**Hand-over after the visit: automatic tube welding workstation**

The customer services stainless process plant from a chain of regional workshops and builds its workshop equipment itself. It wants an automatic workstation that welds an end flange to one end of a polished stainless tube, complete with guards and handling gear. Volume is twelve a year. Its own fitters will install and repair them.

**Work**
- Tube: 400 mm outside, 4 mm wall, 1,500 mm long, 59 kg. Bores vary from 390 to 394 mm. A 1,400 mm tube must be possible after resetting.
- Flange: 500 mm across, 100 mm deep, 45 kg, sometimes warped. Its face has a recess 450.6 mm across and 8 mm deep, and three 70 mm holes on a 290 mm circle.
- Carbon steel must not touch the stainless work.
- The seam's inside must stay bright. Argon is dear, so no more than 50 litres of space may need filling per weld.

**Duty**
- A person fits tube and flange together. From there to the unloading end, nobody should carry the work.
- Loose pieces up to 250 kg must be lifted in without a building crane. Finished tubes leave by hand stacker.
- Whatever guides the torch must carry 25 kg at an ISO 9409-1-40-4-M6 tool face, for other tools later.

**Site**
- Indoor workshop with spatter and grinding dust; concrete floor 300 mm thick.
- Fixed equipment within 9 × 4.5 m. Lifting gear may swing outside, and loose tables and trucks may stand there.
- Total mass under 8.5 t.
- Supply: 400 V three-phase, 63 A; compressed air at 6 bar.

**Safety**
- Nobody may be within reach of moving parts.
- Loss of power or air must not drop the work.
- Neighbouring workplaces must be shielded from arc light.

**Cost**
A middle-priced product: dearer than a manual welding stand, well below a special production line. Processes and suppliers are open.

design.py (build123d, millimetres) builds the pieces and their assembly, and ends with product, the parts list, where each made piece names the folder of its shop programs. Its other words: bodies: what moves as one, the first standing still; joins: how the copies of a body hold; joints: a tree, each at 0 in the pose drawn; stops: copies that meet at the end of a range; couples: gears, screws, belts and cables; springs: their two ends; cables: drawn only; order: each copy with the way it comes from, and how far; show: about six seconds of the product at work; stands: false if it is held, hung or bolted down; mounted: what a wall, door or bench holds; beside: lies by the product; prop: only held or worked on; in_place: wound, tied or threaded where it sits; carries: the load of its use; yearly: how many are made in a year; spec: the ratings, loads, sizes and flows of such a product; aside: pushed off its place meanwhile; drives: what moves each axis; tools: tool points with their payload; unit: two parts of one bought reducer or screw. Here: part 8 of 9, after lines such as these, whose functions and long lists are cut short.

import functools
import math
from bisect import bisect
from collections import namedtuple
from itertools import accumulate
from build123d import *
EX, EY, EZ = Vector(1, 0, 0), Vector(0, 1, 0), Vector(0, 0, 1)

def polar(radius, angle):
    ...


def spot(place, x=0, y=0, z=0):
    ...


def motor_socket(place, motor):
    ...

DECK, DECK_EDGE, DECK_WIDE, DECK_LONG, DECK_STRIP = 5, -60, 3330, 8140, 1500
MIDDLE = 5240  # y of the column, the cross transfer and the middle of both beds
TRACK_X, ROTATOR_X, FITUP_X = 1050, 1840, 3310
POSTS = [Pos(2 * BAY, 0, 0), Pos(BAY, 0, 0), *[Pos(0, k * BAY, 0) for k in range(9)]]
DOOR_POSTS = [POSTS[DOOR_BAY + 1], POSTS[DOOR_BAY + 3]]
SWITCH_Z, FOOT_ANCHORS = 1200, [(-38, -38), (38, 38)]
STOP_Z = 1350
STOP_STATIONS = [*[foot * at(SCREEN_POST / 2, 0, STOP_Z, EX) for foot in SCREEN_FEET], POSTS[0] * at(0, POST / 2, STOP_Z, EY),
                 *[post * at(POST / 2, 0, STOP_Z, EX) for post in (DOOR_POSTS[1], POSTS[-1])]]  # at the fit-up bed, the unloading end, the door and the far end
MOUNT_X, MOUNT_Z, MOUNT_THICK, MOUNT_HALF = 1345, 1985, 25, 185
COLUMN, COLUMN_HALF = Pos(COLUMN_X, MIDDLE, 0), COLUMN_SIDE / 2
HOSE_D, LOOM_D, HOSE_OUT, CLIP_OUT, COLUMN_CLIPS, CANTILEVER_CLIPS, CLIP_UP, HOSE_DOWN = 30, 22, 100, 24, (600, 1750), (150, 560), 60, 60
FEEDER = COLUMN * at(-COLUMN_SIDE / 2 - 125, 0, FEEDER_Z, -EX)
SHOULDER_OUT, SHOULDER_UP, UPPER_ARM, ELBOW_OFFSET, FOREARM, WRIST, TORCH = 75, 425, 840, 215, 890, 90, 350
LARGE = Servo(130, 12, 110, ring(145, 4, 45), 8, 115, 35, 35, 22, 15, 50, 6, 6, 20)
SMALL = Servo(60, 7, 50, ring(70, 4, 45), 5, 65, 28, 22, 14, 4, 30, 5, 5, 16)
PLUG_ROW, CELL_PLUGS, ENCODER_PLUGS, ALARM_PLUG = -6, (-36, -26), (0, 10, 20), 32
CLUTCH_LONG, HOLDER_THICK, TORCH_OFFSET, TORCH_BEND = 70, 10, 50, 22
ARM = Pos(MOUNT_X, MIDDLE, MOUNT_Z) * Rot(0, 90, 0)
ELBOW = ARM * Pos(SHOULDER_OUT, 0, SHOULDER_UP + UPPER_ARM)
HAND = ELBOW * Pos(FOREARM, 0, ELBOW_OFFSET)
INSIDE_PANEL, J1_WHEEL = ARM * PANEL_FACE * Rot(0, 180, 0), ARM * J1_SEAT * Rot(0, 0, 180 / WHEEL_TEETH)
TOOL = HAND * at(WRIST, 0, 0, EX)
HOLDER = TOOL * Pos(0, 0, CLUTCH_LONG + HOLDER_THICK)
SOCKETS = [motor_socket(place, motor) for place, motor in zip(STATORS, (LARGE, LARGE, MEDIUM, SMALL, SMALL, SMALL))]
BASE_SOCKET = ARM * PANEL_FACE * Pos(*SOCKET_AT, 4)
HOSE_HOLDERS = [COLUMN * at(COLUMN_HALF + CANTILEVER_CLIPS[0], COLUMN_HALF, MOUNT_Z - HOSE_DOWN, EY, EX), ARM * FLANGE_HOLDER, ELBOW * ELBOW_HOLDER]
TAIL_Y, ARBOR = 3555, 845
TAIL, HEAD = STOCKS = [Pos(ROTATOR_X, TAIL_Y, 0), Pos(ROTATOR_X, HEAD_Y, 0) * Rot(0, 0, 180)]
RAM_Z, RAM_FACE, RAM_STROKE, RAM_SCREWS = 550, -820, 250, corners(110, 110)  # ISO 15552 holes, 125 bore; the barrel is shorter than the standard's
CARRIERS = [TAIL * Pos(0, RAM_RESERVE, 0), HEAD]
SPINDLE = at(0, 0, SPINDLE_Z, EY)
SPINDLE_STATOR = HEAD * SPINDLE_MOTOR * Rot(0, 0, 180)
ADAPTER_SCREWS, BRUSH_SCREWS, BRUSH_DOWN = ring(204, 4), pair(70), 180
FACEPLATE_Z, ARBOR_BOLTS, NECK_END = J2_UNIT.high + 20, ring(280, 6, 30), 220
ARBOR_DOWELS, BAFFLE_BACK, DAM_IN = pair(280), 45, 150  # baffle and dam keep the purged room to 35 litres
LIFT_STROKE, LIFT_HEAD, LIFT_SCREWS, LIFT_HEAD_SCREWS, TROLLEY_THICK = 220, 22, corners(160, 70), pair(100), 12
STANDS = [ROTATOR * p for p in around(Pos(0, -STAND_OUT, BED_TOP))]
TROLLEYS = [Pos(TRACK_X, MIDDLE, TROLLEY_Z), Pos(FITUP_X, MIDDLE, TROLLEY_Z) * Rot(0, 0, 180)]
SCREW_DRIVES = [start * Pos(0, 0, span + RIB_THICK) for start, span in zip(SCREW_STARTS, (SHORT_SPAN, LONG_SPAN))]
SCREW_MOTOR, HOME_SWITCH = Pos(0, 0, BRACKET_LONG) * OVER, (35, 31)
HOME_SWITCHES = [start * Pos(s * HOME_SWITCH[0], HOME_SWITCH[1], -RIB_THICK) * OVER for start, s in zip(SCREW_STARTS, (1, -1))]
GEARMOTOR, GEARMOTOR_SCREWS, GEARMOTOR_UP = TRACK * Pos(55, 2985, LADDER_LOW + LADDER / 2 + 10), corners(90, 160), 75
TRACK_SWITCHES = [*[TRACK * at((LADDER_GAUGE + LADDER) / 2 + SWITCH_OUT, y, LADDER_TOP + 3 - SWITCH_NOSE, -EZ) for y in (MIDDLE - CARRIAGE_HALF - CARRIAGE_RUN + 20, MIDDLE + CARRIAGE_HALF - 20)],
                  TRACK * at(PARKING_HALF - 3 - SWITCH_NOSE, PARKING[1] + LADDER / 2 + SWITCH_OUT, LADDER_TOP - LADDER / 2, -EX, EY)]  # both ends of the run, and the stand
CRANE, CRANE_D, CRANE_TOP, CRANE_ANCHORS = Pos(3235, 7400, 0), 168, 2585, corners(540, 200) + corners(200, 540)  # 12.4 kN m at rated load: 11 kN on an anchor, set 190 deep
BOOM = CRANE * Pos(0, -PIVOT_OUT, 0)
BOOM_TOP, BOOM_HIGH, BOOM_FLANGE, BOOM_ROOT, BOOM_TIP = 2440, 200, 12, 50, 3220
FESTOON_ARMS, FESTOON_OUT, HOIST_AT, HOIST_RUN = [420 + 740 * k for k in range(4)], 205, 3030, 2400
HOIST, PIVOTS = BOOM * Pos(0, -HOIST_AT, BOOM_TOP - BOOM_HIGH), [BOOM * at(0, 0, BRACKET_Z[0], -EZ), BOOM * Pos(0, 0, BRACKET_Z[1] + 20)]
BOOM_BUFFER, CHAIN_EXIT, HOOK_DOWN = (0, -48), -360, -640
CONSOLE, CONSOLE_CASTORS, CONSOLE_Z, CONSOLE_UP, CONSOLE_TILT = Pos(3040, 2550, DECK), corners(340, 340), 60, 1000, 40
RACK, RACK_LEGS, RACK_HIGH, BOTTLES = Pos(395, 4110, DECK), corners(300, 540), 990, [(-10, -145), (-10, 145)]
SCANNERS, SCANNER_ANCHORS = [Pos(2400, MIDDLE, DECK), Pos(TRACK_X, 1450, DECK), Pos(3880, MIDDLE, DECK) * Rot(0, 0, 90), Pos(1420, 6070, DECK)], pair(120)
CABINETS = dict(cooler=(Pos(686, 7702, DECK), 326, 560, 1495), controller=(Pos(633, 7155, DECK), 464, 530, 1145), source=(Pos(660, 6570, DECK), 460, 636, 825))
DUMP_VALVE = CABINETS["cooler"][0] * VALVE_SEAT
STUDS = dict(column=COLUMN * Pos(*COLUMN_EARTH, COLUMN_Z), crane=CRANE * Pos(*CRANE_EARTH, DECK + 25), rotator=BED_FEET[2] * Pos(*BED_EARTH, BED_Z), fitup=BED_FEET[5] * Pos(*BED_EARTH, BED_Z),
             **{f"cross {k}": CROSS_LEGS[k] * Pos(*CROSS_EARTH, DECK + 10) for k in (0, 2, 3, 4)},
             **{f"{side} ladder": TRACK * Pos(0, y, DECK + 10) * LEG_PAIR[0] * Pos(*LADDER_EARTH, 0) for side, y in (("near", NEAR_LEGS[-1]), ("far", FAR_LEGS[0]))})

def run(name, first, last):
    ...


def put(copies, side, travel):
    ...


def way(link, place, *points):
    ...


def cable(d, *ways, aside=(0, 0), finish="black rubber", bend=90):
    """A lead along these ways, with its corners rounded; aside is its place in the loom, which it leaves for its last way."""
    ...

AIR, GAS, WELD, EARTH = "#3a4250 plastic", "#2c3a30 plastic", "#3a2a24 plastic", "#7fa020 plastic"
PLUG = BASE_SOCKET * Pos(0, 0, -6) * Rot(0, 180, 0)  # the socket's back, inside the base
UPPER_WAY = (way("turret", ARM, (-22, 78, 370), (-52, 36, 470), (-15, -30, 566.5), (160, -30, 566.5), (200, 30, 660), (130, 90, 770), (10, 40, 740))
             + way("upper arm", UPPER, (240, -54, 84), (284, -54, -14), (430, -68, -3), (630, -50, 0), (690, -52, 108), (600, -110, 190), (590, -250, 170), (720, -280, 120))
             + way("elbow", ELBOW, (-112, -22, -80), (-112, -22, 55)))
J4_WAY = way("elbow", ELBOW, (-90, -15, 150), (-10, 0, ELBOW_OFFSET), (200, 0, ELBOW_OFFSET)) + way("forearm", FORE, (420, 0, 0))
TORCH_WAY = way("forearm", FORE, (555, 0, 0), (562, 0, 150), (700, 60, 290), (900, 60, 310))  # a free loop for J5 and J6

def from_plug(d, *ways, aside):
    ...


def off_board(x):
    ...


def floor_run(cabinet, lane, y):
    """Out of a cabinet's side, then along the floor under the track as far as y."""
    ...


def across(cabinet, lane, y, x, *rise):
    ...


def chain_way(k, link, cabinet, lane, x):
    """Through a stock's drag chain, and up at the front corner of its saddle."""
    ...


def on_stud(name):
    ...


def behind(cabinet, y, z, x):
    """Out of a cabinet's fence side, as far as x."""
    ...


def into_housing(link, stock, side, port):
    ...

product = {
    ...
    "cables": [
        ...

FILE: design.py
        cable(6, behind("controller", 230, 880, 340), way("frame", DUMP_VALVE, (22, 180, 183), (22, 180, 40), (22, 78, 40))),  # safety relay to the dump valve
        cable(22, behind("cooler", 0, 300, 226), behind("controller", 150, 300, 226)[::-1]),  # mains to the controller
        cable(22, behind("cooler", 80, 200, 246), behind("source", 130, 200, 246)[::-1]),  # mains to the source
        cable(8, behind("controller", 200, 520, 320), behind("cooler", -200, 520, 320)[::-1]),  # outputs to the air and purge valves
        cable(6, behind("controller", 180, 560, 320), behind("cooler", -180, 560, 320)[::-1]),  # stop relay to the hoist's contactors
        cable(8, behind("controller", -200, 520, 320), behind("source", 250, 520, 320)[::-1]),  # arc control and the source's contactor
        *[cable(12, behind("cooler", -100, z, 300), behind("source", 200, z, 300)[::-1], finish=AIR) for z in (80, 120)],  # torch coolant, out and back
        cable(LOOM_D, behind("controller", -150, 420, 213), way("frame", COLUMN, (0, 500, 420), (0, COLUMN_HALF + CLIP_OUT, 420), (0, COLUMN_HALF + CLIP_OUT, MOUNT_Z + CLIP_UP), (770, COLUMN_HALF + CLIP_OUT, MOUNT_Z + CLIP_UP)),
              way("frame", ARM, (-200, 230, -110), (-298, 220, 63)), way("frame", BASE_SOCKET, (-26, 0, 30))),  # robot cable
        *[cable(2.5, off_board(x), way("frame", INSIDE_PANEL, (x, 5, 42), (x, 5, 20)), finish="red plastic") for x in CELL_PLUGS],  # cells to the battery board
        *[cable(2.5, off_board(x), way("frame", PLUG, (x - 16, 8, 40), (x - 16, 8, 0)), finish="red plastic") for x in (*ENCODER_PLUGS, ALARM_PLUG)],  # backup and alarm, into the loom
        from_plug(10, way("turret", ARM, (-22, 70, 356), (-60, 165, 400)), way("turret", SOCKETS[0], (0, 0, 102), (0, 0, 32)), aside=polar(13, 45)),  # J1
        from_plug(10, way("turret", ARM, (-12, 62, 348), (-60, 110, 365)), way("turret", SOCKETS[1], (0, 0, 82), (0, 0, 32)), aside=polar(13, 165)),  # J2
        from_plug(8, UPPER_WAY, way("elbow", ELBOW, (-130, 40, 80)), way("elbow", SOCKETS[2], (0, 0, 102), (0, 0, 32)), aside=polar(7, 0)),  # J3
        from_plug(7, UPPER_WAY, way("elbow", ELBOW, (-60, -50, 125), (120, -85, 110), (255, -80, 96), (265, -36, 96), (205, -35, 96)), aside=polar(7.5, 70)),  # J4
        from_plug(7, UPPER_WAY, J4_WAY, way("forearm", HAND, (-230, -6, 0), (-187, -4, 0), (-185, -13, 0)), aside=polar(7.5, 135)),  # J5
        from_plug(7, UPPER_WAY, J4_WAY, way("forearm", HAND, (-220, 3, 0), (-186, 5, 0), (-186, 46, 0), (-172, 73, 0), (0, 73, 0)) + way("wrist", SOCKETS[5], (0, 0, 9)), aside=polar(7.5, 200)),  # J6
        from_plug(5, UPPER_WAY, J4_WAY, TORCH_WAY, way("torch", HOLDER, (170, 48, -10), (90, 48, 40), (22, 48, 40)), aside=polar(8, 255)),  # seam sensor
        from_plug(4, UPPER_WAY, J4_WAY, TORCH_WAY, way("torch", TOOL, (170, 20, 50), (100, 0, 28), (42, 0, 28)), aside=polar(8, 300)),  # torch clutch
        cable(HOSE_D, way("frame", FEEDER, (-80, 150, 48), (-COLUMN_HALF - HOSE_OUT - 190, 170, 48), (-COLUMN_HALF - HOSE_OUT - 190, 185, -270)), *[way("frame", p, (-190, 0, HOSE_OUT), (190, 0, HOSE_OUT)) for p in HOSE_HOLDERS[:2]],
              way("upper arm", ARM, (380, 400, 480), (340, 400, 880)), way("elbow", ELBOW, (-170, 330, -130), (-170, 83 + HOSE_OUT, ELBOW_OFFSET), (350, 83 + HOSE_OUT, ELBOW_OFFSET)),
              way("forearm", HAND, (-330, 400, -100), (-290, 260, -400)),
              way("torch", HOLDER, (0, -TORCH_OFFSET - 150, -330), (0, -TORCH_OFFSET - 22, -110), (0, -TORCH_OFFSET, -30)), bend=170),  # hose pack: wire, current, gas, water and pull drive, in free loops outside the arm
        cable(18, way("frame", CABINETS["source"][0], (-230, -200, 700), (-560, -200, 700)), way("frame", FEEDER, (-300, 60, 45), (-80, 60, 45)), finish=WELD),  # source to feeder: current, gas, coolant and 42 V
        *[cable(8, way("frame", RACK, (x - 16, y, 1400), (-200, y, 1400), (-200, y, 8), (-200, 360 + 16 * lane, 8)), floor_run(cabinet, lane, spot(RACK)[1] + 360 + 16 * lane)[::-1], finish=GAS)
          for (x, y), cabinet, lane in zip(BOTTLES, ("cooler", "source"), (-1, 0))],  # argon to the purge valve and to the source's gas valve
        cable(10, chain_way(1, "headstock", "controller", 14, 22), into_housing("headstock", HEAD, 1, 1), way("headstock", motor_socket(SPINDLE_STATOR, LARGE), (0, 0, 135), (0, 0, 32))),  # spindle
        *[cable(14, chain_way(k, link, "source", 12 + k, 0), way(link, STOCKS[k] * SPINDLE, (-s * 260, -400, 200), (-s * 150, -BRUSH_DOWN - 90, 30), (-s * 80, -BRUSH_DOWN, 30), (-s * 24, -BRUSH_DOWN, 30)), finish=WELD)
          for k, (link, s) in enumerate((("tailstock", -1), ("headstock", 1)))],  # welding returns
        cable(10, chain_way(0, "tailstock", "cooler", 0, -22), into_housing("tailstock", TAIL, -1, 0), way("tailstock", TAIL * SPINDLE, (0, 0, -270), (0, 0, -160)), finish=GAS),  # purge gas
        cable(8, way("idle spindle", TAIL * SPINDLE, (0, 0, FACEPLATE_Z), (0, 0, ARBOR - BAFFLE_BACK)), finish=GAS),  # and on through the arbor to its baffle
        *[cable(7, across("controller", lane, spot(p)[1], spot(p)[0] + 330), way("frame", p * SCREW_MOTOR, (0, 150, -245), (0, 150, -40), (0, SMALL.square / 2 + 9, -40))) for lane, p in zip((8, 9), SCREW_DRIVES)],  # transfers
        *[cable(4, across("controller", lane, MIDDLE + s * 225, x, (x, MIDDLE + s * 225, 470)), way("frame", p, (0, 0, 85), (0, 0, 35))) for lane, s, x, p in zip((3, 10), (-1, 1), (905, 1500), HOME_SWITCHES)],
        cable(10, floor_run("controller", 2, 2700), way("frame", GEARMOTOR, (60, -300, -197), (140, -185, 205), (40, -185, 205))),  # track
        cable(6, floor_run("controller", 8.5, 2480), way("frame", GEARMOTOR, (60, -480, 130), (0, -440, 130), (0, -370, 130))),  # its encoder
        *[cable(4, across("controller", (1.5, 3.5, 4.5)[k], spot(p)[1] + 90, spot(p, z=110)[0]), way("frame", p, (0, 0, 110), (0, 0, 35))) for k, p in enumerate(TRACK_SWITCHES)],  # track and stand switches
        *[cable(5, across("controller", (5.5, 9.5, 13.5)[k], y, x), way("frame", p, (0, 300 - STOP_Z, 4), (0, -55, 4)))
          for k, (p, x, y) in enumerate(zip(STOP_STATIONS, (3080, 3080, 2000), (3470, 7010, 120)))],  # stop stations
        cable(5, behind("controller", -240, 8, 85), way("frame", DOOR_POSTS[1], (82, 900, DECK + 8), (33, 760, DECK + 8), (33, 200, DECK + 8)), way("frame", STOP_STATIONS[3], (12, 300 - STOP_Z, 4), (12, -55, 4))),
        cable(5, behind("controller", 240, 8, 120), way("frame", POSTS[-1], (120, -120, DECK + 8)), way("frame", STOP_STATIONS[4], (0, 300 - STOP_Z, 4), (0, -55, 4))),
        *[cable(4, across("controller", lane, spot(carrier, 0, RAM_FACE - 250)[1], ROTATOR_X - 275), way(link, carrier, (s * 275, RAM_FACE - 250, RAM_Z - 40), (s * 90, RAM_FACE - 250, RAM_Z + 125), (-110, RAM_FACE - 250, RAM_Z + 110), (-110, RAM_FACE - 253, RAM_Z), (-73, RAM_FACE - 253, RAM_Z)))
          for carrier, link, s, lane in zip(CARRIERS, ("tail carrier", "head carrier"), (-1, 1), (-2, 21))],  # the clamp cylinders' switches
        *[cable(4, across("controller", lane, spot(stand, 0, -480)[1], ROTATOR_X), way("frame", stand, (0, -330, -LIFT_STROKE - 25), (0, -50, -LIFT_STROKE - 25))) for stand, lane in zip(STANDS, (0.5, 2.5))],  # the roller stands' switches
        *[cable(4, across("controller", lane, MIDDLE + s * 178, x, (x, MIDDLE + s * 178, 400)), way(link, trolley, (250, -178, -235), (170, 0, -LIFT_STROKE - 25), (114, 0, -LIFT_STROKE - 25)))
          for trolley, link, lane, s, x in zip(TROLLEYS, ("inner trolley", "outer trolley"), (6.5, 7.5), (-1, 1), (1480, 2520))],  # the trolley lifts' switches, coiled with their hoses
        cable(5, way("frame", CABINETS["controller"][0], (-232, -220, 8), (-530, -220, 8)), way("frame", DOOR_POSTS[1], (100, 900, DECK + 8), (45, 760, DECK + 8), (45, 200, DECK + 8), (30, 0, 250), (30, -31, SWITCH_Z - 250), (0, -31, SWITCH_Z - 150), (0, -31, SWITCH_Z - 45))),  # door switch
        cable(8, across("controller", 4, 3330, spot(CONSOLE)[0]), way("frame", CONSOLE, (0, 0, 8), (0, 0, CONSOLE_UP + 8))),  # touch screen and stop button
        *[cable(8, across("cooler", lane, spot(carrier, 0, back)[1], ROTATOR_X - 275), way(link, carrier, (s * 275, back, RAM_Z - 40), (s * 90, back, RAM_Z + 125), (0, y, RAM_Z + 125), (0, y, RAM_Z + 70)), finish=AIR)
          for carrier, link, s, lane in zip(CARRIERS, ("tail carrier", "head carrier"), (-1, 1), (1, 22)) for y, back in ((RAM_FACE - 18, RAM_FACE - 285), (RAM_FACE - 302, RAM_FACE - 302))],  # clamp cylinders
        *[cable(8, across("cooler", lane, spot(stand)[1] + s * 104, ROTATOR_X + x), way("frame", stand, (s * x, 110, z), (s * x, 45, z)), finish=AIR)
          for stand, lane, s in zip(STANDS, (5, 11), (1, -1)) for x, z in ((-20, -30), (20, 20 - LIFT_STROKE))],  # roller stands
        *[cable(8, across("cooler", lane, MIDDLE + s * (190 + k), x, (x, MIDDLE + s * (190 + k), 400)), way(link, trolley, (250, -190 - k, -235), (30 + k, -160, z), (30 + k, -45, z)), finish=AIR)
          for trolley, link, lane, s, x in zip(TROLLEYS, ("inner trolley", "outer trolley"), (6, 7), (-1, 1), (1480, 2520)) for k, z in ((0, -190), (12, -LIFT_STROKE - 25))],  # trolley lifts: coiled hoses, drawn straight
        cable(14, across("cooler", 26, 7810, spot(CRANE)[0]), way("frame", CRANE, (45, 330, 70), (70, 70, 400), (100, 100, 2300)), way("jib", BOOM, (FESTOON_OUT, -150, BOOM_TOP - 60)),
              *[way("jib", BOOM, (FESTOON_OUT, -y, BOOM_TOP - 48), (FESTOON_OUT, -y - 100, BOOM_TOP - 480), (FESTOON_OUT, -y - 300, BOOM_TOP - 480), (FESTOON_OUT, -y - 400, BOOM_TOP - 48)) for y in range(420, 2400, 570)],
              way("hoist", HOIST, (FESTOON_OUT, 280, 60), (FESTOON_OUT, 150, 60))),  # festoon to the hoist
        cable(14, way("hoist", HOIST, (0, 0, CHAIN_EXIT)), way("hook", HOIST, (0, 0, HOOK_DOWN)), finish="steel"),  # load chain
        cable(5, across("controller", 15, MIDDLE + 150, spot(SCANNERS[0])[0]), way("frame", SCANNERS[0], (0, 100, 30), (0, 42, 30))),  # scanners
        cable(5, across("controller", 16, spot(SCANNERS[1])[1] + 150, TRACK_X), way("frame", SCANNERS[1], (0, 100, 30), (0, 42, 30))),
        cable(5, across("controller", 15.5, MIDDLE + 130, 3760), way("frame", SCANNERS[2], (0, 100, 30), (0, 42, 30))),
        cable(5, across("controller", 14.5, spot(SCANNERS[3])[1] + 190, spot(SCANNERS[3])[0]), way("frame", SCANNERS[3], (0, 100, 30), (0, 42, 30))),
        cable(6, behind("cooler", -150, 8, 340), way("frame", STUDS["column"], (-307, 170, -17), (0, 170, -17), (0, 70, 22)), on_stud("column"), finish=EARTH),  # protective earth, 16 mm2
        cable(6, across("cooler", 25, 7850, spot(STUDS["crane"])[0]), way("frame", STUDS["crane"], (0, 70, 22)), on_stud("crane"), finish=EARTH),
        *[cable(6, on_stud(a), on_stud(b), finish=EARTH) for a, b in (("column", "cross 0"), ("cross 2", "far ladder"), ("cross 3", "near ladder"), ("far ladder", "rotator"), ("cross 4", "fitup"))],
    ],
    "order": [
        {"put": ["Floor plate A-1"]},
        put(["Floor plate B-1"], EZ, 400),
        put(["Floor plate C-1"], EZ, 400),
        put(["Floor plate D-1"], EZ, 400),
        put(["Floor plate E-1"], EZ, 400),
        put(["Floor plate F-1"], EZ, 400),
        put(run("Shim", 1, 11), EZ, 400),
        {"group": "rotator bed", "steps": [
            {"put": ["Rotator beam-1", "Rotator beam-2"]},
            put(run("Bed rib", 1, 8), EZ, 400),
            put(["Rotator pad-1", "Rotator pad-2"], EZ, 400),
            put(["Bed end-1"], -EY, 400),
            put(["Bed end-2"], EY, 400),
            put(run("Bed foot", 1, 4), -EZ, 400),
            put(run("Foot gusset", 1, 16), EZ, 400),
            put(["Chain tray-1", "Chain tray-2"], EZ, 400),
        ]},
        put(["@rotator bed"], EZ, 3000),
        {"group": "fitup bed", "steps": [
            {"put": ["Fitup beam-1", "Fitup beam-2"]},
            put(run("Bed rib", 9, 12), EZ, 400),
            put(["Tube rest-1", "Tube rest-2"], EZ, 400),
            put(["Fitup pad-1", "Fitup pad-2"], EZ, 400),
            put(["Bed end-3"], -EY, 400),
            put(["Bed end-4"], EY, 400),
            put(run("Bed foot", 5, 7), -EZ, 400),
            put(run("Foot gusset", 17, 28), EZ, 400),
        ]},
        put(["@fitup bed"], EZ, 3000),
        {"put": ["Hex bolt M16x45-1", "Hex bolt M16x45-3", "Hex bolt M16x45-5", "Hex bolt M16x45-7", "Hex bolt M16x45-9", "Hex bolt M16x45-11", "Hex bolt M16x45-13"], "path": [[0, 0, 50], [-120, 0, 0], [0, 0, 3000]]},
        {"put": ["Hex bolt M16x45-2", "Hex bolt M16x45-4", "Hex bolt M16x45-6", "Hex bolt M16x45-8", "Hex bolt M16x45-10", "Hex bolt M16x45-12", "Hex bolt M16x45-14"], "path": [[0, 0, 50], [120, 0, 0], [0, 0, 3000]]},
        put(run("Anchor M20x170", 1, 14), EZ, 130),
        put(["Drag chain-1", "Drag chain-2"], EZ, 400),
        put(run("Button screw M6x12", 1, 4), EZ, 22),
        put(run("Rotator rail", 1, 4), EZ, 400),
        put(run("Cap screw M8x30", 1, 104), EZ, 40),
        put(["Fitup rail-1", "Fitup rail-2"], EZ, 400),
        put(run("Cap screw M8x30", 105, 136), EZ, 40),
        put(["Flange bearing-1"], EZ, 400),
        put(["Cap screw M10x25-1", "Cap screw M10x25-2"], EY, 35),
        put(run("Rail block", 1, 4), -EY, 400),
        {"group": "near slide", "steps": [
            {"put": ["Fitup slide-1"]},
            put(["Flange cradle-1", "Flange cradle-2"], EZ, 400),
            put(["Backrest-1"], EZ, 60),
            put(["Backrest gusset-1", "Backrest gusset-2"], EZ, 60),
        ]},
        put(["@near slide"], EZ, 3000),
        put(["Flange liner-1", "Flange liner-2"], EZ, 400),
        put(["Backrest liner-1"], EY, 60),
        put(["Latch body-1"], -EY, 60),
        {"put": ["Latch pawl-1"], "path": [[0, 90, 0], [0, 0, 300]]},
        put(["Latch handle-1"], -EY, 60),
        put(run("Cap screw M8x35", 1, 16), EZ, 45),
        {"put": ["Nut post-1"], "path": [[0, -100, 0], [0, 0, 3000]]},
        {"put": ["Lead nut-1"], "path": [[0, -100, 0], [0, 0, 3000]]},
        put(run("Cap screw M10x130", 1, 4), EZ, 140),
        put(["Fitup screw-1"], -EY, 400),
        put(["Flange bearing-3"], -EY, 400),
        put(["Cap screw M10x25-5", "Cap screw M10x25-6"], -EY, 35),
        put(["Lock nut-1"], -EY, 60),
        put(["Fitup rail-3", "Fitup rail-4"], EZ, 400),
        put(run("Cap screw M8x30", 137, 168), EZ, 40),
        put(["Flange bearing-2"], EZ, 400),
        put(["Cap screw M10x25-3", "Cap screw M10x25-4"], -EY, 35),
        put(run("Rail block", 5, 8), EY, 400),
        {"group": "far slide", "steps": [
            {"put": ["Fitup slide-2"]},
            put(["Flange cradle-3", "Flange cradle-4"], EZ, 400),
            put(["Backrest-2"], EZ, 60),
            put(["Backrest gusset-3", "Backrest gusset-4"], EZ, 60),
        ]},
        put(["@far slide"], EZ, 3000),
        put(["Flange liner-3", "Flange liner-4"], EZ, 400),
        put(["Backrest liner-2"], -EY, 60),
        put(["Latch body-2"], EY, 60),
        {"put": ["Latch pawl-2"], "path": [[0, -90, 0], [0, 0, 300]]},
        put(["Latch handle-2"], EY, 60),
        put(run("Cap screw M8x35", 17, 32), EZ, 45),
        {"put": ["Nut post-2"], "path": [[0, 100, 0], [0, 0, 3000]]},
        {"put": ["Lead nut-2"], "path": [[0, 100, 0], [0, 0, 3000]]},
        put(run("Cap screw M10x130", 5, 8), EZ, 140),
        put(["Fitup screw-2"], EY, 400),
        put(["Flange bearing-4"], EY, 400),
        put(["Cap screw M10x25-7", "Cap screw M10x25-8"], EY, 35),
        put(["Lock nut-2"], EY, 60),
        {"group": "near stand", "steps": [
            {"put": ["Lift body-1", "Lift ram-1"]},
            put(["Stand plate-1"], EZ, 400),
            put(run("Cap screw M8x25", 1, 4), EZ, 35),
        ]},
        put(["@near stand"], EZ, 3000),
        put(run("Cap screw M10x25", 9, 12), EZ, 35),
        {"group": "near roller head", "steps": [
            {"put": ["Roller base-1"]},
            put(["Roller cheek-1"], EZ, 400),
        ]},
        put(["@near roller head"], EZ, 3000),
        put(["Cap screw M10x25-17", "Cap screw M10x25-18"], EZ, 35),
        put(["Roller-1", "Roller-2"], -EY, 400),
        put(["Shoulder screw-1", "Shoulder screw-2"], -EY, 400),
        {"group": "far stand", "steps": [
            {"put": ["Lift body-2", "Lift ram-2"]},
            put(["Stand plate-2"], EZ, 400),
            put(run("Cap screw M8x25", 5, 8), EZ, 35),
        ]},
        put(["@far stand"], EZ, 3000),
        put(run("Cap screw M10x25", 13, 16), EZ, 35),
        {"group": "far roller head", "steps": [
            {"put": ["Roller base-2"]},
            put(["Roller cheek-2"], EZ, 400),
        ]},
        put(["@far roller head"], EZ, 3000),
        put(["Cap screw M10x25-19", "Cap screw M10x25-20"], EZ, 35),
        put(["Roller-3", "Roller-4"], EY, 400),
        put(["Shoulder screw-3", "Shoulder screw-4"], EY, 400),
        {"group": "cross frame", "steps": [
            {"put": ["Cross beam-1", "Cross beam-2"]},
            put(["Cross tie-1", "Cross tie-2"], EZ, 400),
            put(run("Cross leg", 1, 8), -EZ, 400),
            put(run("Cross foot", 1, 8), -EZ, 400),
            put(["Track bridge-1"], EZ, 400),
            put(["Track stub-1", "Track stub-2"], EZ, 400),
            put(["Screw bracket-1", "Screw bracket-2"], EZ, 400),
            put(["Screw bracket-3", "Screw bracket-4"], EZ, 400),
        ]},
        put(["Tube liner-5", "Tube liner-6"], EZ, 60),

        put(["@cross frame"], EZ, 3000),
        put(run("Anchor M12x80", 1, 8), EZ, 90),
        put(run("Scanner", 1, 4), EZ, 400),
        put(run("Anchor M12x80", 9, 16), EZ, 90),
        put(["Cross rail-1", "Cross rail-2"], EZ, 400),
        put(run("Cap screw M8x25", 9, 80), EZ, 35),
        put(["Support bearing-1", "Support bearing-2"], EZ, 400),
        put(run("Cap screw M8x25", 81, 84), -EX, 35),
        {"put": ["Proximity switch-1", "Proximity switch-2"], "path": [[-30, 0, 0], [0, 0, 3000]]},
        put(run("Rail block", 9, 12), EX, 400),
        {"group": "inner trolley", "steps": [
            {"put": ["Trolley plate-1"]},
            put(["Transfer body-1", "Transfer ram-1"], EZ, 320),
            put(run("Cap screw M8x25", 85, 88), EZ, 35),
            put(["Ball nut-1"], -EZ, 400),
            put(run("Cap screw M10x30", 1, 4), EZ, 40),
        ]},
        put(["@inner trolley"], EZ, 3000),
        put(run("Cap screw M8x25", 93, 108), EZ, 35),
        put(["Short ball screw-1"], EX, 400),
        put(["Motor bracket-1"], EX, 400),
        put(["Cap screw M8x25-125", "Cap screw M8x25-126"], EX, 35),
        put(["Lock nut-3"], EX, 100),
        put(["Coupling-1"], EX, 400),
        {"group": "inner motor", "steps": [
            {"put": ["Small motor stator-1", "Small motor rotor-1", "Small motor brake-1", "Small motor encoder-1"]},
            put(["Small plug-4"], -EZ, 20),
        ]},
        put(["@inner motor"], EX, 400),
        put(run("Cap screw M5x16", 1, 4), EX, 26),
        {"group": "inner cradle", "steps": [
            {"put": ["Cradle plate-1"]},
            put(["Cradle rib-1", "Cradle rib-2"], EZ, 60),
            put(["Trolley cradle-1", "Trolley cradle-2"], EZ, 400),
        ]},
        put(["@inner cradle"], EZ, 3000),
        put(run("Cap screw M10x20", 1, 4), EZ, 40),
        put(["Tube liner-1", "Tube liner-2"], EZ, 400),
        put(run("Rail block", 13, 16), EX, 400),
        {"group": "outer trolley", "steps": [
            {"put": ["Trolley plate-2"]},
            put(["Transfer body-2", "Transfer ram-2"], EZ, 320),
            put(run("Cap screw M8x25", 89, 92), EZ, 35),
            put(["Ball nut-2"], -EZ, 400),
            put(run("Cap screw M10x30", 5, 8), EZ, 40),
        ]},
        put(["@outer trolley"], EZ, 3000),
        put(run("Cap screw M8x25", 109, 124), EZ, 35),
        put(["Long ball screw-1"], EX, 400),
        put(["Motor bracket-2"], EX, 400),
        put(["Cap screw M8x25-127", "Cap screw M8x25-128"], EX, 35),
        put(["Lock nut-4"], EX, 100),
        put(["Coupling-2"], EX, 400),
        {"group": "outer motor", "steps": [
            {"put": ["Small motor stator-2", "Small motor rotor-2", "Small motor brake-2", "Small motor encoder-2"]},
            put(["Small plug-5"], -EZ, 20),
        ]},
        put(["@outer motor"], EX, 400),
        put(run("Cap screw M5x16", 5, 8), EX, 26),
        {"group": "outer cradle", "steps": [
            {"put": ["Cradle plate-2"]},
            put(["Cradle rib-3", "Cradle rib-4"], EZ, 60),
            put(["Trolley cradle-3", "Trolley cradle-4"], EZ, 400),
        ]},
        put(["@outer cradle"], EZ, 3000),
        put(run("Cap screw M10x20", 5, 8), EZ, 40),
        put(["Tube liner-3", "Tube liner-4"], EZ, 400),
        put(["Work tube-1"], EZ, 400),
        put(["Flange bearing-5"], EZ, 400),
        put(["Cap screw M10x25-21", "Cap screw M10x25-22"], -EY, 35),
        {"group": "headstock", "steps": [
            {"group": "head housing", "steps": [
                {"put": ["Saddle-1"]},
                put(["Housing front-1"], EZ, 400),
                put(["Housing side-1", "Housing side-2"], EZ, 400),
                put(run("Housing gusset", 1, 4), EZ, 400),
                put(["Rod lug-1"], EZ, 400),
            ]},
            {"put": ["@head housing"]},
            put(run("Rail block", 17, 20), -EZ, 400),
            put(run("Cap screw M8x35", 33, 48), EZ, 45),
            put(["Large reducer case-1", "Large reducer output-1"], -EY, 400),
            put(run("Cap screw M8x45", 1, 16), -EY, 55),
            put(["Spindle adapter-1"], EY, 400),
            put(run("Cap screw M8x30", 169, 172), EY, 40),
            put(["Large motor seal-1"], EY, 400),
            {"group": "spindle motor", "steps": [
                {"put": ["Large motor stator-1", "Large motor rotor-1", "Large motor brake-1", "Large motor encoder-1"]},
                put(["Large input gear-1"], -EY, 400),
                put(["Cap screw M6x90-1"], -EY, 100),
            ]},
            put(["@spindle motor"], EY, 3000),
            put(run("Cap screw M8x25", 129, 132), EY, 35),
            put(["Large plug-4"], -EZ, 30),
            put(["Earth brush-1"], -EY, 400),
            put(["Cap screw M8x25-133", "Cap screw M8x25-134"], -EY, 35),
            put(["Dowel 8x20-1"], -EY, 30),
            put(["Faceplate-1"], -EY, 400),
            put(["Dowel 8x20-3", "Dowel 8x20-4"], -EY, 30),
            put(run("Cap screw M12x40", 1, 12), -EY, 50),
            put(["Gas plug-1"], -EY, 400),
            {"group": "head arbor", "steps": [
                {"put": ["Arbor flange-1"]},
                put(["Arbor neck-1"], -EY, 400),
                put(["Arbor disc-1"], -EY, 400),
                put(["Arbor barrel-1"], -EY, 400),
                put(["Head nose-1"], -EY, 400),
            ]},
            put(["@head arbor"], -EY, 3000),
            {"put": ["Hex bolt M12x30-1"], "path": [[0, -45, 0], [173.2, 0, 100]]},
            {"put": ["Hex bolt M12x30-2"], "path": [[0, -45, 0], [0, 0, 200]]},
            {"put": ["Hex bolt M12x30-3"], "path": [[0, -45, 0], [-173.2, 0, 100]]},
            {"put": ["Hex bolt M12x30-4"], "path": [[0, -45, 0], [-173.2, 0, -100]]},
            {"put": ["Hex bolt M12x30-5"], "path": [[0, -45, 0], [0, 0, -200]]},
            {"put": ["Hex bolt M12x30-6"], "path": [[0, -45, 0], [173.2, 0, -100]]},
            {"group": "centring cone", "steps": [
                {"put": ["Jaw bush-1"]},
                put(["Jaw shaft-1"], -EY, 200),
                put(["Jaw washer-1"], EY, 30),
                put(["Cap screw M12x25-1"], EY, 40),
                put(["Jaw spring-1"], -EY, 80),
                put(["Jaw spider-1"], -EY, 30),
                put(["Cap screw M12x30-1"], -EY, 50),
                put(run("Centring jaw", 1, 4), EY, 60),
                put(run("Cap screw M10x30", 9, 16), -EY, 50),
            ]},
            put(["@centring cone"], -EY, 3000),
            put(run("Cap screw M6x20", 1, 4), -EY, 100),
        ]},
        put(["@headstock"], EY, 3000),
        {"put": ["Chain end-2"], "path": [[0, -90, 0], [-300, 0, 0]]},
        put(["Cap screw M6x30-3", "Cap screw M6x30-4"], EZ, 60),
        put(["Lead nut-3"], EZ, 400),
        put(["Setting screw-1"], EY, 400),
        put(["Thrust bearing-1"], EY, 400),
        put(["Cap screw M10x25-25", "Cap screw M10x25-26"], EY, 35),
        put(["Lock nut-5"], EY, 60),
        put(["Nut post-3"], EZ, 400),
        {"group": "head carrier", "steps": [
            {"group": "head ram bracket", "steps": [
                {"put": ["Carrier plate-1"]},
                put(["Ram plate-1"], EZ, 400),
                put(["Ram gusset-1", "Ram gusset-2"], EZ, 400),
            ]},
            {"put": ["@head ram bracket"]},
            put(run("Rail block", 25, 28), -EZ, 400),
            put(run("Cap screw M8x35", 65, 80), EZ, 45),
            put(["Carrier grip-1"], -EX, 30),
            put(["Carrier grip-2"], EX, 30),
        ]},
        put(["@head carrier"], EY, 3000),
        put(run("Cap screw M10x130", 9, 12), EZ, 140),
        put(["Ram barrel-1", "Ram rod-1"], EY, 400),
        put(run("Cap screw M12x40", 25, 28), -EY, 50),
        put(["Hex bolt M16x45-15"], -EY, 55),
        put(["Housing back-1"], EZ, 400),
        put(run("Button screw M6x12", 5, 10), EY, 22),
        {"put": ["Housing grommet-1", "Housing grommet-2"], "path": [[0, 20, 0], [0, 0, 3000]]},
        put(["Housing lid-1"], EZ, 400),
        put(run("Eye bolt", 1, 4), EZ, 400),
        {"group": "tacked tube", "steps": [
            {"put": ["Work tube-2"]},
            put(["Purge dam-1"], -EY, 220),
            put(["End flange-1"], -EY, 400),
        ]},
        {"put": ["@tacked tube"], "path": [[0, -90, 0], [0, 0, 3000]]},
        put(["Flange bearing-6"], EZ, 400),
        put(["Cap screw M10x25-23", "Cap screw M10x25-24"], EY, 35),
        {"group": "tailstock", "steps": [
            {"group": "tail housing", "steps": [
                {"put": ["Saddle-2"]},
                put(["Housing front-2"], EZ, 400),
                put(["Housing side-3", "Housing side-4"], EZ, 400),
                put(run("Housing gusset", 5, 8), EZ, 400),
                put(["Rod lug-2"], EZ, 400),
            ]},
            {"put": ["@tail housing"]},
            put(run("Rail block", 21, 24), -EZ, 400),
            put(run("Cap screw M8x35", 49, 64), EZ, 45),
            {"group": "idle spindle", "steps": [
                {"put": ["Bearing housing-1"]},
                put(["Bearing cup-1", "Bearing cone-1"], EY, 400),
                put(["Tail spindle-1"], EY, 400),
                put(["Bearing cup-2", "Bearing cone-2"], -EY, 400),
                put(["Preload cap-1"], -EY, 400),
                put(run("Cap screw M6x30", 5, 8), -EY, 40),
                put(["Purge union-1"], -EY, 400),
            ]},
            put(["@idle spindle"], EY, 3000),
            put(run("Cap screw M8x45", 17, 32), EY, 55),
            put(["Earth brush-2"], EY, 400),
            put(["Cap screw M8x25-135", "Cap screw M8x25-136"], EY, 35),
            put(["Dowel 8x20-2"], EY, 30),
            put(["Faceplate-2"], EY, 400),
            put(["Dowel 8x20-5", "Dowel 8x20-6"], EY, 30),
            put(run("Cap screw M12x40", 13, 24), EY, 50),
            {"group": "plugged arbor", "steps": [
                {"group": "tail arbor", "steps": [
                    {"put": ["Arbor flange-2"]},
                    put(["Arbor neck-2"], EY, 400),
                    put(["Arbor disc-2"], EY, 400),
                    put(["Arbor barrel-2"], EY, 400),
                    put(["Purge baffle-1"], EY, 60),
                    put(["Arbor nose-1"], EY, 400),
                ]},
                {"put": ["@tail arbor"]},
                {"put": ["Gas plug-2"], "path": [[0, -30, 0], [-300, 0, 0]]},
            ]},
            put(["@plugged arbor"], EY, 3000),
            {"put": ["Hex bolt M12x30-7"], "path": [[0, 45, 0], [-173.2, 0, 100]]},
            {"put": ["Hex bolt M12x30-8"], "path": [[0, 45, 0], [0, 0, 200]]},
            {"put": ["Hex bolt M12x30-9"], "path": [[0, 45, 0], [173.2, 0, 100]]},
            {"put": ["Hex bolt M12x30-10"], "path": [[0, 45, 0], [173.2, 0, -100]]},
            {"put": ["Hex bolt M12x30-11"], "path": [[0, 45, 0], [0, 0, -200]]},
            {"put": ["Hex bolt M12x30-12"], "path": [[0, 45, 0], [-173.2, 0, -100]]},
            {"group": "jack screw 1", "steps": [
                {"put": ["Jack screw-1"]},
                put(["Nut M12-1"], EY, 50),
            ]},
            {"put": ["@jack screw 1"], "path": [[0, -30, 0], [-386.4, 0, -103.5]]},
            {"group": "jack screw 2", "steps": [
                {"put": ["Jack screw-2"]},
                put(["Nut M12-2"], EY, 50),
            ]},
            {"put": ["@jack screw 2"], "path": [[0, -30, 0], [-282.8, 0, -282.8]]},
            {"group": "jack screw 3", "steps": [
                {"put": ["Jack screw-3"]},
                put(["Nut M12-3"], EY, 50),
            ]},
            {"put": ["@jack screw 3"], "path": [[0, -30, 0], [-103.5, 0, -386.4]]},
            {"group": "jack screw 4", "steps": [
                {"put": ["Jack screw-4"]},
                put(["Nut M12-4"], EY, 50),
            ]},
            {"put": ["@jack screw 4"], "path": [[0, -30, 0], [103.5, 0, -386.4]]},
            {"group": "jack screw 5", "steps": [
                {"put": ["Jack screw-5"]},
                put(["Nut M12-5"], EY, 50),
            ]},
            {"put": ["@jack screw 5"], "path": [[0, -30, 0], [282.8, 0, -282.8]]},
            {"group": "jack screw 6", "steps": [
                {"put": ["Jack screw-6"]},
                put(["Nut M12-6"], EY, 50),
            ]},
            {"put": ["@jack screw 6"], "path": [[0, -30, 0], [386.4, 0, -103.5]]},
            {"group": "jack screw 7", "steps": [
                {"put": ["Jack screw-7"]},
                put(["Nut M12-7"], EY, 50),
            ]},
            {"put": ["@jack screw 7"], "path": [[0, -30, 0], [386.4, 0, 103.5]]},
            {"group": "jack screw 8", "steps": [
                {"put": ["Jack screw-8"]},
                put(["Nut M12-8"], EY, 50),
            ]},
            {"put": ["@jack screw 8"], "path": [[0, -30, 0], [282.8, 0, 282.8]]},
            {"group": "jack screw 9", "steps": [
                {"put": ["Jack screw-9"]},
                put(["Nut M12-9"], EY, 50),
            ]},
            {"put": ["@jack screw 9"], "path": [[0, -30, 0], [103.5, 0, 386.4]]},
            {"group": "jack screw 10", "steps": [
                {"put": ["Jack screw-10"]},
                put(["Nut M12-10"], EY, 50),
            ]},
            {"put": ["@jack screw 10"], "path": [[0, -30, 0], [-103.5, 0, 386.4]]},
            {"group": "jack screw 11", "steps": [
                {"put": ["Jack screw-11"]},
                put(["Nut M12-11"], EY, 50),
            ]},
            {"put": ["@jack screw 11"], "path": [[0, -30, 0], [-282.8, 0, 282.8]]},
            {"group": "jack screw 12", "steps": [
                {"put": ["Jack screw-12"]},
                put(["Nut M12-12"], EY, 50),
            ]},
            {"put": ["@jack screw 12"], "path": [[0, -30, 0], [-386.4, 0, 103.5]]},
        ]},
        put(["@tailstock"], -EY, 3000),
        {"put": ["Chain end-1"], "path": [[0, 90, 0], [-300, 0, 0]]},
        put(["Cap screw M6x30-1", "Cap screw M6x30-2"], EZ, 60),
        put(["Lead nut-4"], EZ, 400),
        put(["Setting screw-2"], -EY, 400),
        put(["Thrust bearing-2"], -EY, 400),
        put(["Cap screw M10x25-27", "Cap screw M10x25-28"], -EY, 35),
        put(["Lock nut-6"], -EY, 60),
        put(["Nut post-4"], EZ, 400),
        {"group": "tail carrier", "steps": [
            {"group": "tail ram bracket", "steps": [
                {"put": ["Carrier plate-2"]},
                put(["Ram plate-2"], EZ, 400),
                put(["Ram gusset-3", "Ram gusset-4"], EZ, 400),
            ]},
            {"put": ["@tail ram bracket"]},
            put(run("Rail block", 29, 32), -EZ, 400),
            put(run("Cap screw M8x35", 81, 96), EZ, 45),
            put(["Carrier grip-3"], EX, 30),
            put(["Carrier grip-4"], -EX, 30),
        ]},
        put(["@tail carrier"], -EY, 3000),
        put(run("Cap screw M10x130", 13, 16), EZ, 140),
        put(["Ram barrel-2", "Ram rod-2"], -EY, 400),
        put(run("Cap screw M12x40", 29, 32), EY, 50),
        put(["Hex bolt M16x45-16"], EY, 55),
        put(["Housing back-2"], EZ, 400),
        put(run("Button screw M6x12", 11, 16), -EY, 22),
        {"put": ["Housing grommet-3", "Housing grommet-4"], "path": [[0, -20, 0], [0, 0, 3000]]},
        put(["Housing lid-2"], EZ, 400),
        put(run("Eye bolt", 5, 8), EZ, 400),
        {"group": "long ladder", "steps": [
            {"put": ["Long stringer-1", "Long stringer-2"]},
            put(run("Ladder rung", 1, 4), EZ, 400),
            put(run("Guide rung", 1, 4), EZ, 400),
            put(run("Ladder leg", 1, 12), -EZ, 400),
            put(run("Ladder rung", 5, 10), -EZ, 400),
            put(run("Ladder brace", 1, 10), -EZ, 400),
            put(run("Ladder foot", 1, 12), -EZ, 400),
            put(run("Shaft hanger", 1, 4), EZ, 400),
            {"put": ["Motor shelf-1"], "path": [[0, 0, 30], [0, -300, 0], [0, 0, 3000]]},
            put(["Stop plate-1", "Stop plate-2"], EZ, 400),
            put(["Switch bracket-3"], EZ, 100),
            put(["Switch bracket-1"], EZ, 100),
        ]},
        put(["@long ladder"], EZ, 3000),
        {"group": "short ladder", "steps": [
            {"put": ["Short stringer-1", "Short stringer-2"]},
            put(["Ladder rung-11", "Ladder rung-12"], EZ, 400),
            put(run("Ladder leg", 13, 16), -EZ, 400),
            put(["Ladder rung-13", "Ladder rung-14"], -EZ, 400),
            put(run("Ladder foot", 13, 16), -EZ, 400),
            put(["Stop plate-3", "Stop plate-4"], EZ, 400),
            put(["Switch bracket-2"], EZ, 100),
        ]},
        put(["@short ladder"], EZ, 3000),
        put(run("Anchor M12x80", 17, 32), EZ, 90),
        {"put": ["Buffer-1", "Buffer-2"], "path": [[0, 20, 0], [0, 0, 3000]]},
        {"put": ["Buffer-3", "Buffer-4"], "path": [[0, -20, 0], [0, 0, 3000]]},
        put(["Track switch-1"], -EZ, 40),
        put(["Track switch-2"], -EZ, 40),
        put(["Track switch-3"], -EX, 40),
        {"group": "track drive", "steps": [
            {"put": ["Gearmotor-1", "Gearmotor shaft-1"]},
            put(["Sprocket-1"], -EX, 400),
        ]},
        {"put": ["@track drive"], "path": [[0, 0, 30], [0, -200, 0], [0, 0, 3000]]},
        put(run("Cap screw M8x20", 1, 4), EZ, 30),
        put(run("Chain guide", 1, 4), EZ, 400),
        put(run("Button screw M6x10", 1, 8), EZ, 20),
        {"group": "idler axle", "steps": [
            {"put": ["Chain shaft-1"]},
            put(["Sprocket-2"], EX, 400),
            put(["Axle bearing-1"], -EX, 400),
            put(["Axle bearing-2"], EX, 400),
        ]},
        put(["@idler axle"], EZ, 3000),
        put(["Cap screw M10x20-9", "Cap screw M10x20-10"], EX, 30),
        put(["Cap screw M10x20-11", "Cap screw M10x20-12"], -EX, 30),
        {"group": "drive axle", "steps": [
            {"put": ["Chain shaft-2"]},
            put(["Sprocket-3"], EX, 400),
            put(["Sprocket-4"], -EX, 400),
            put(["Axle bearing-3"], -EX, 400),
            put(["Axle bearing-4"], EX, 400),
        ]},
        put(["@drive axle"], EZ, 3000),
        put(["Cap screw M10x20-13", "Cap screw M10x20-14"], EX, 30),
        put(["Cap screw M10x20-15", "Cap screw M10x20-16"], -EX, 30),
        {"put": ["Drive chain-1"], "in_place": "wound"},
        {"put": ["Carriage chain-1"], "in_place": "wound"},
        {"group": "carriage", "steps": [
            {"group": "carriage deck", "steps": [
                {"put": ["Carriage plate-1"]},
                put(["Carriage cradle-1", "Carriage cradle-2"], EZ, 400),
            ]},
            {"put": ["@carriage deck"]},
            put(["Tube liner-7", "Tube liner-8"], EZ, 400),
            put(run("Skate", 1, 4), -EZ, 400),
            put(["Chain anchor-1"], -EZ, 400),
            put(run("Cap screw M8x30", 173, 182), EZ, 40),
        ]},
        put(["@carriage"], EZ, 3000),
        {"group": "parking stand", "steps": [
            {"put": ["Parking tie-1", "Parking tie-2"]},
            put(["Parking cradle-1", "Parking cradle-2"], EZ, 400),
            put(["Stop plate-5", "Stop plate-6"], EY, 60),
            put(["Buffer-5", "Buffer-6"], EY, 40),
        ]},
        put(["@parking stand"], EZ, 3000),
        put(["Tube liner-9", "Tube liner-10"], EZ, 400),
        {"group": "carried tube", "steps": [
            {"put": ["End flange-2"]},
            put(["Work tube-3"], EY, 400),
        ]},
        put(["@carried tube"], EZ, 3000),
        {"group": "parked tube", "steps": [
            {"put": ["End flange-3"]},
            put(["Work tube-4"], EY, 400),
        ]},
        put(["@parked tube"], EZ, 3000),
        {"group": "column", "steps": [
            {"put": ["Column foot-1"]},
            put(["Column tube-1"], EZ, 400),
            put(run("Column gusset", 1, 4), EZ, 400),
            put(["Column cap-1"], EZ, 400),
            put(["Cantilever-1"], EX, 400),
            put(["Knee gusset-1", "Knee gusset-2"], EX, 400),
            put(["Mounting flange-1"], EX, 400),
            put(["Long rib-1", "Long rib-2"], EZ, 400),
            put(["Short rib-1"], -EY, 400),
            put(["Short rib-2"], -EZ, 400),
            put(["Short rib-3"], EY, 400),
            put(["Feeder cheek-1", "Feeder cheek-2"], -EX, 400),
            put(["Feeder plate-1"], -EX, 400),
        ]},
        put(["@column"], -EX, 3000),
        put(run("Anchor M20x250", 1, 8), EZ, 260),
        put(["Wire feeder-1"], -EX, 400),
        put(run("Cap screw M8x16", 1, 4), -EX, 26),
        {"group": "arm", "steps": [
            {"put": ["Turret-1"]},
            put(["Stop pin-2"], -EX, 40),
            put(["Cable sleeve-1"], -EX, 400),
            put(["Grease plug-1"], EX, 400),
            put(["Grease plug-2"], EY, 400),
            {"group": "J1 reducer", "steps": [
                {"put": ["J1 reducer case-1", "J1 reducer output-1", "Centre shaft-1"]},
                put(["Centre gear-1"], EX, 400),
                put(run("Cap screw M5x20", 1, 4), EX, 30),
            ]},
            put(["@J1 reducer"], -EX, 3000),
            put(run("Cap screw M8x40", 1, 10), -EX, 50),
            put(["Dowel 8x20-7"], -EX, 30),
            {"group": "sealed base", "steps": [
                {"put": ["Arm base-1"]},
                put(["Shaft seal-1"], EX, 400),
                put(["Stop pin-1"], EX, 40),
            ]},
            put(["@sealed base"], -EX, 3000),
            put(run("Cap screw M12x40", 33, 44), -EX, 50),
            {"group": "connector panel", "steps": [
                {"put": ["Connector plate-1"]},
                put(run("Standoff", 1, 4), -EZ, 400),
                put(["Battery board-1"], -EZ, 400),
                put(run("Cap screw M3x6", 1, 4), -EZ, 16),
                put(["Battery holder-1"], -EZ, 400),
                put(["Button screw M4x8-1", "Button screw M4x8-2"], -EZ, 18),
                put(["Socket-1"], EZ, 40),
                put(["Button screw M4x8-3", "Button screw M4x8-4"], EZ, 60),
                put(["Cell-1", "Cell-2"], -EZ, 400),
            ]},
            put(["@connector panel"], EZ, 3000),
            put(run("Button screw M5x12", 1, 4), EZ, 22),
            put(["Large motor seal-2"], EX, 400),
            put(["Large motor seal-3"], EY, 400),
            {"group": "J1 motor", "steps": [
                {"put": ["Large motor stator-2", "Large motor rotor-2", "Large motor brake-2", "Large motor encoder-2"]},
                put(["Pinion-1"], -EX, 400),
                put(["Pinion washer-1"], -EX, 400),
                put(["Cap screw M6x20-5"], -EX, 30),
            ]},
            put(["@J1 motor"], EX, 3000),
            put(run("Cap screw M8x25", 137, 140), EX, 35),
            put(["Large reducer case-2", "Large reducer output-2"], -EY, 400),
            put(run("Cap screw M8x40", 11, 26), -EY, 50),
            {"group": "J2 motor", "steps": [
                {"put": ["Large motor stator-3", "Large motor rotor-3", "Large motor brake-3", "Large motor encoder-3"]},
                put(["Large input gear-2"], -EY, 400),
                put(["Cap screw M6x90-2"], -EY, 100),
            ]},
            put(["@J2 motor"], EY, 3000),
            put(run("Cap screw M8x25", 141, 144), EY, 35),
            put(["Cable guard-1"], EZ, 400),
            put(["Guard washer-1", "Guard washer-2"], EX, 20),
            put(["Cap screw M6x16-1", "Cap screw M6x16-2"], EX, 26),
            put(["Large plug-1"], EY, 20),
            {"put": ["Large plug-2"], "path": [[0, 0, 12], [0, 20, 0], [0, 0, 3000]]},
            put(["Dowel 8x20-8"], -EY, 30),
            {"group": "lined upper arm", "steps": [
                {"put": ["Upper arm-1"]},
                put(["Port liner-1", "Port liner-2"], EY, 400),
            ]},
            put(["@lined upper arm"], -EY, 3000),
            put(run("Washer M12", 1, 12), -EY, 100),
            put(run("Cap screw M12x35", 1, 12), -EY, 45),
            {"group": "elbow", "steps": [
                {"put": ["Elbow housing-1"]},
                put(["Grease plug-3"], EY, 400),
                put(["J3 reducer case-1", "J3 reducer output-1"], -EY, 400),
                put(["Dowel 6x16-1"], -EY, 30),
                put(run("Cap screw M6x30", 9, 24), -EY, 40),
                put(["Medium motor seal-1"], EY, 400),
                {"group": "J3 motor", "steps": [
                    {"put": ["Medium motor stator-1", "Medium motor rotor-1", "Medium motor brake-1", "Medium motor encoder-1"]},
                    put(["Medium input gear-1"], -EY, 400),
                    put(["Cap screw M6x90-3"], -EY, 100),
                ]},
                put(["@J3 motor"], EY, 3000),
                put(run("Cap screw M6x20", 6, 9), EY, 30),
                put(["Motor hood-1"], EY, 400),
                put(["Button screw M5x12-5", "Button screw M5x12-6"], EY, 22),
                put(["Large plug-3"], EZ, 40),
                put(["J4 reducer case-1", "J4 reducer output-1", "J4 wave generator-1"], -EZ, 400),
                put(run("Cap screw M5x20", 5, 12), -EZ, 30),
                {"group": "J4 motor", "steps": [
                    {"put": ["Small motor stator-3", "Small motor rotor-3", "Small motor brake-3", "Small motor encoder-3"]},
                    put(["Small plug-1"], -EY, 20),
                ]},
                put(["@J4 motor"], -EZ, 400),
                put(run("Cap screw M5x12", 1, 4), -EZ, 22),
                {"put": ["Small pulley-1"], "path": [[0, 0, 40], [0, -400, 0]]},
                put(["Button screw M5x16-1"], EZ, 26),
                put(["Hollow pulley-1"], EZ, 400),
                {"put": ["J4 belt-1"], "in_place": "wound"},
                put(["Idler hub-1", "Idler roller-1"], EZ, 60),
                put(["Cap screw M5x35-1"], EZ, 60),
                {"group": "pulley bearing", "steps": [
                    {"put": ["Bearing carrier-1"]},
                    put(["Pulley bearing outer-1", "Pulley bearing inner-1"], -EZ, 20),
                ]},
                put(["@pulley bearing"], EZ, 40),
                {"put": ["Belt lid-1"], "path": [[0, 0, 10], [400, 0, 0]]},
                put(run("Button screw M4x10", 1, 6), EZ, 20),
                put(["Loom liner-1"], -EZ, 400),
                put(["Loom tube-1"], EZ, 400),
                put(["Hose bush-1"], EZ, 400),
                put(run("Button screw M4x20", 1, 3), EZ, 22),
            ]},
            put(["@elbow"], EY, 3000),
            put(run("Washer M10", 1, 10), -EY, 100),
            put(run("Cap screw M10x35", 1, 10), -EY, 45),
            put(["Shoulder cap-1"], -EY, 400),
            put(run("Button screw M4x8", 5, 8), -EY, 18),
            put(["Elbow cap-1"], -EY, 400),
            put(run("Button screw M4x8", 9, 12), -EY, 18),
            put(["Blanking plug-1"], -EY, 400),
            put(["Blanking plug-2"], -EY, 400),
            put(["Dress plate-1", "Dress plate-2"], -EY, 400),
            put(run("Button screw M5x12", 7, 10), -EY, 22),
            put(["Dowel 6x16-2"], -EZ, 30),
            put(["Forearm-1"], -EZ, 400),
            put(run("Cap screw M6x25", 1, 6), -EZ, 35),
            put(["Loom liner-2"], EY, 400),
            put(["Dowel 6x16-3", "Dowel 6x16-4"], -EZ, 30),
            put(["Wrist frame-1"], -EZ, 400),
            put(run("Cap screw M8x110", 1, 4), -EZ, 120),
            put(["J5 reducer case-1", "J5 reducer output-1", "J5 wave generator-1"], -EY, 400),
            put(run("Cap screw M5x20", 13, 20), -EY, 30),
            {"group": "J5 motor", "steps": [
                {"put": ["Small motor stator-4", "Small motor rotor-4", "Small motor brake-4", "Small motor encoder-4"]},
                put(["Small plug-2"], EZ, 20),
                put(["Motor plate-1"], -EY, 400),
                put(run("Cap screw M5x12", 5, 8), EY, 22),
            ]},
            put(["@J5 motor"], -EY, 3000),
            put(run("Cap screw M6x16", 3, 6), -EY, 26),
            put(["Small pulley-2"], -EY, 400),
            put(["Button screw M5x16-2"], -EY, 26),
            put(["Large pulley-1"], -EY, 400),
            put(["Button screw M5x16-3"], -EY, 26),
            {"put": ["J5 belt-1"], "in_place": "wound"},
            put(["Belt cover-1"], -EY, 400),
            put(run("Cap screw M4x45", 1, 4), -EY, 55),
            put(["Dowel 4x12-1"], EY, 30),
            {"group": "wrist housing", "steps": [
                {"put": ["Wrist housing-1"]},
                put(["Wrist cap-1"], EZ, 400),
                put(run("Button screw M4x10", 7, 10), EZ, 20),
            ]},
            put(["@wrist housing"], EY, 3000),
            put(run("Cap screw M5x16", 9, 14), EY, 26),
            {"group": "J6 motor", "steps": [
                {"put": ["Small motor stator-5", "Small motor rotor-5", "Small motor brake-5", "Small motor encoder-5"]},
                put(["Wrist adapter-1"], -EZ, 400),
                put(run("Cap screw M5x12", 9, 12), EZ, 22),
                put(["J6 wave generator-1"], -EZ, 400),
                put(["Button screw M5x16-4"], -EZ, 26),
            ]},
            put(["@J6 motor"], -EZ, 3000),
            put(["J6 reducer case-1", "J6 reducer output-1"], -EZ, 400),
            put(run("Cap screw M4x40", 1, 8), -EZ, 50),
            put(["Small plug-3"], EY, 60),
            put(["Trunnion-1"], EY, 400),
            put(run("Button screw M4x10", 11, 14), EY, 20),
            put(["Wrist bearing inner-1", "Wrist bearing outer-1"], EY, 400),
            put(["Dowel 6x16-5", "Dowel 6x16-6"], EY, 30),
            put(["Idle cheek-1"], EY, 400),
            put(run("Cap screw M6x20", 10, 13), EY, 30),
            put(["Trunnion liner-1"], EY, 400),
            put(["Cheek liner-1"], EY, 400),
            put(["Cable cover-1"], EY, 400),
            put(run("Cap screw M4x16", 1, 4), EY, 26),
            put(["Forearm cover-1"], -EY, 400),
            put(run("Cap screw M4x30", 1, 6), -EY, 40),
            put(["Dowel 6x16-7"], -EZ, 30),
            put(["Clutch-1"], -EZ, 400),
            put(run("Cap screw M6x20", 14, 17), -EZ, 30),
            put(["Dowel 4x12-2", "Dowel 4x12-3"], -EZ, 30),
            {"group": "torch", "steps": [
                {"put": ["Torch holder-1"]},
                put(["Seam sensor-1"], -EZ, 400),
                put(["Cap screw M5x20-21", "Cap screw M5x20-22"], EZ, 30),
                put(["Torch-1"], -EZ, 400),
                put(["Cap screw M5x16-15", "Cap screw M5x16-16"], -EZ, 26),
            ]},
            put(["@torch"], -EZ, 3000),
            put(["Cap screw M6x20-18", "Cap screw M6x20-19"], -EZ, 30),
        ]},
        {"put": ["@arm"], "path": [[20, 0, 0], [0, 0, 3000]]},
        {"put": ["Spring pin-1"], "path": [[60, 0, 0], [0, -400, 0]]},
        {"put": ["Spring pin-2"], "path": [[60, 0, 0], [0, 400, 0]]},
        {"put": ["Cap screw M16x45-1"], "path": [[60, 0, 0], [0, -282.8, 282.8]]},
        {"put": ["Cap screw M16x45-2"], "path": [[60, 0, 0], [0, 282.8, 282.8]]},
        {"put": ["Cap screw M16x45-3"], "path": [[60, 0, 0], [0, -282.8, -282.8]]},
        {"put": ["Cap screw M16x45-4"], "path": [[60, 0, 0], [0, 282.8, -282.8]]},
        put([*run("Cable clip", 1, 4), *run("Hose holder", 1, 3)], EY, 30),
        put(["Cable clip-5"], EX, 20),
        put(["Cable clip-6"], EZ, 20),
        put(["Welding source-1"], EZ, 400),
        put(["Control cabinet-1"], EZ, 400),
        put(["Cooler cabinet-1"], EZ, 400),
        put(["Dump valve-1"], -EX, 60),
        put(["Cap screw M6x16-7", "Cap screw M6x16-8"], -EX, 100),
        {"group": "bottle rack", "steps": [
            {"put": ["Rack floor-1"]},
            put(run("Rack leg", 1, 4), EZ, 400),
            put(["Rack top-1"], EZ, 400),
        ]},
        put(["@bottle rack"], EZ, 3000),
        {"put": ["Anchor M12x80-33"], "path": [[0, 0, 30], [-70, 0, 0], [0, 0, 3000]]},
        {"put": ["Anchor M12x80-34"], "path": [[0, 0, 30], [70, 0, 0], [0, 0, 3000]]},
        put(["Gas bottle-1", "Gas bottle-2"], EZ, 400),
        put(["Bottle bar-1", "Bottle bar-2"], EZ, 30),
        put(run("Thumb screw", 1, 4), EZ, 30),
        {"group": "near screen post", "steps": [
            {"put": ["Screen post-1"]},
            put(["Screen foot-1"], -EZ, 400),
            put(run("Sunk screw M8x40", 1, 4), -EZ, 40),
        ]},
        put(["@near screen post"], EZ, 3000),
        {"group": "near wing", "steps": [
            {"put": ["Screen wing-1"]},
            put(["Wing pane-1"], -EZ, 400),
            put(run("Pane clip", 1, 3), -EY, 400),
            put(run("Button screw M6x50", 1, 3), EY, 60),
            put(["Button screw M8x20-1", "Button screw M8x20-2"], EX, 30),
        ]},
        put(["@near wing"], EZ, 3000),
        {"group": "far screen post", "steps": [
            {"put": ["Screen post-2"]},
            put(["Far screen foot-1"], -EZ, 400),
            put(run("Sunk screw M8x40", 5, 8), -EZ, 40),
        ]},
        put(["@far screen post"], EZ, 3000),
        {"group": "far wing", "steps": [
            {"put": ["Screen wing-2"]},
            put(["Wing pane-2"], -EZ, 400),
            put(run("Pane clip", 4, 6), -EY, 400),
            put(run("Button screw M6x50", 4, 6), EY, 60),
            put(["Button screw M8x20-3", "Button screw M8x20-4"], EX, 30),
        ]},
        put(["@far wing"], EZ, 3000),
        put(run("Anchor M12x120", 1, 8), EZ, 100),
        {"group": "screen side", "steps": [
            {"put": ["Screen beam-1"]},
            put(["Side pane-1", "Side pane-2"], -EZ, 400),
            put(run("Pane clip", 7, 9), EX, 400),
            put(run("Pane clip", 10, 12), -EX, 400),
            put(run("Button screw M6x50", 7, 9), -EX, 60),
            put(run("Button screw M6x50", 10, 12), EX, 60),
            put(["Button screw M8x20-5", "Button screw M8x20-6"], -EY, 30),
            put(["Button screw M8x20-7", "Button screw M8x20-8"], EY, 30),
        ]},
        put(["@screen side"], EZ, 3000),
        put(["Screen cap-1", "Screen cap-2"], EZ, 400),
        {"group": "crane post", "steps": [
            {"put": ["Crane foot-1"]},
            put(["Crane post-1"], EZ, 400),
            put(run("Crane gusset", 1, 4), EZ, 400),
            put(["Stop bracket-1"], EZ, 400),
            put(["Slew stop-1", "Slew stop-2"], EZ, 60),
            put(["Pivot bracket-1"], EZ, 400),
            put(["Crane cap-1"], EZ, 400),
        ]},
        put(["@crane post"], EZ, 3000),
        put(["Slew buffer-1"], EX, 30),
        put(["Slew buffer-2"], (0.5, -0.866, 0.0), 30),
        put([*run("Anchor M20x250", 9, 12), "Anchor M20x250-14", "Anchor M20x250-16"], EZ, 260),
        {"put": ["Anchor M20x250-13"], "path": [[0, 0, 260], [-200, 0, 0], [0, 0, 3000]]},
        {"put": ["Anchor M20x250-15"], "path": [[0, 0, 260], [200, 0, 0], [0, 0, 3000]]},
        put(run("Earth stud", 1, 10), EZ, 20),
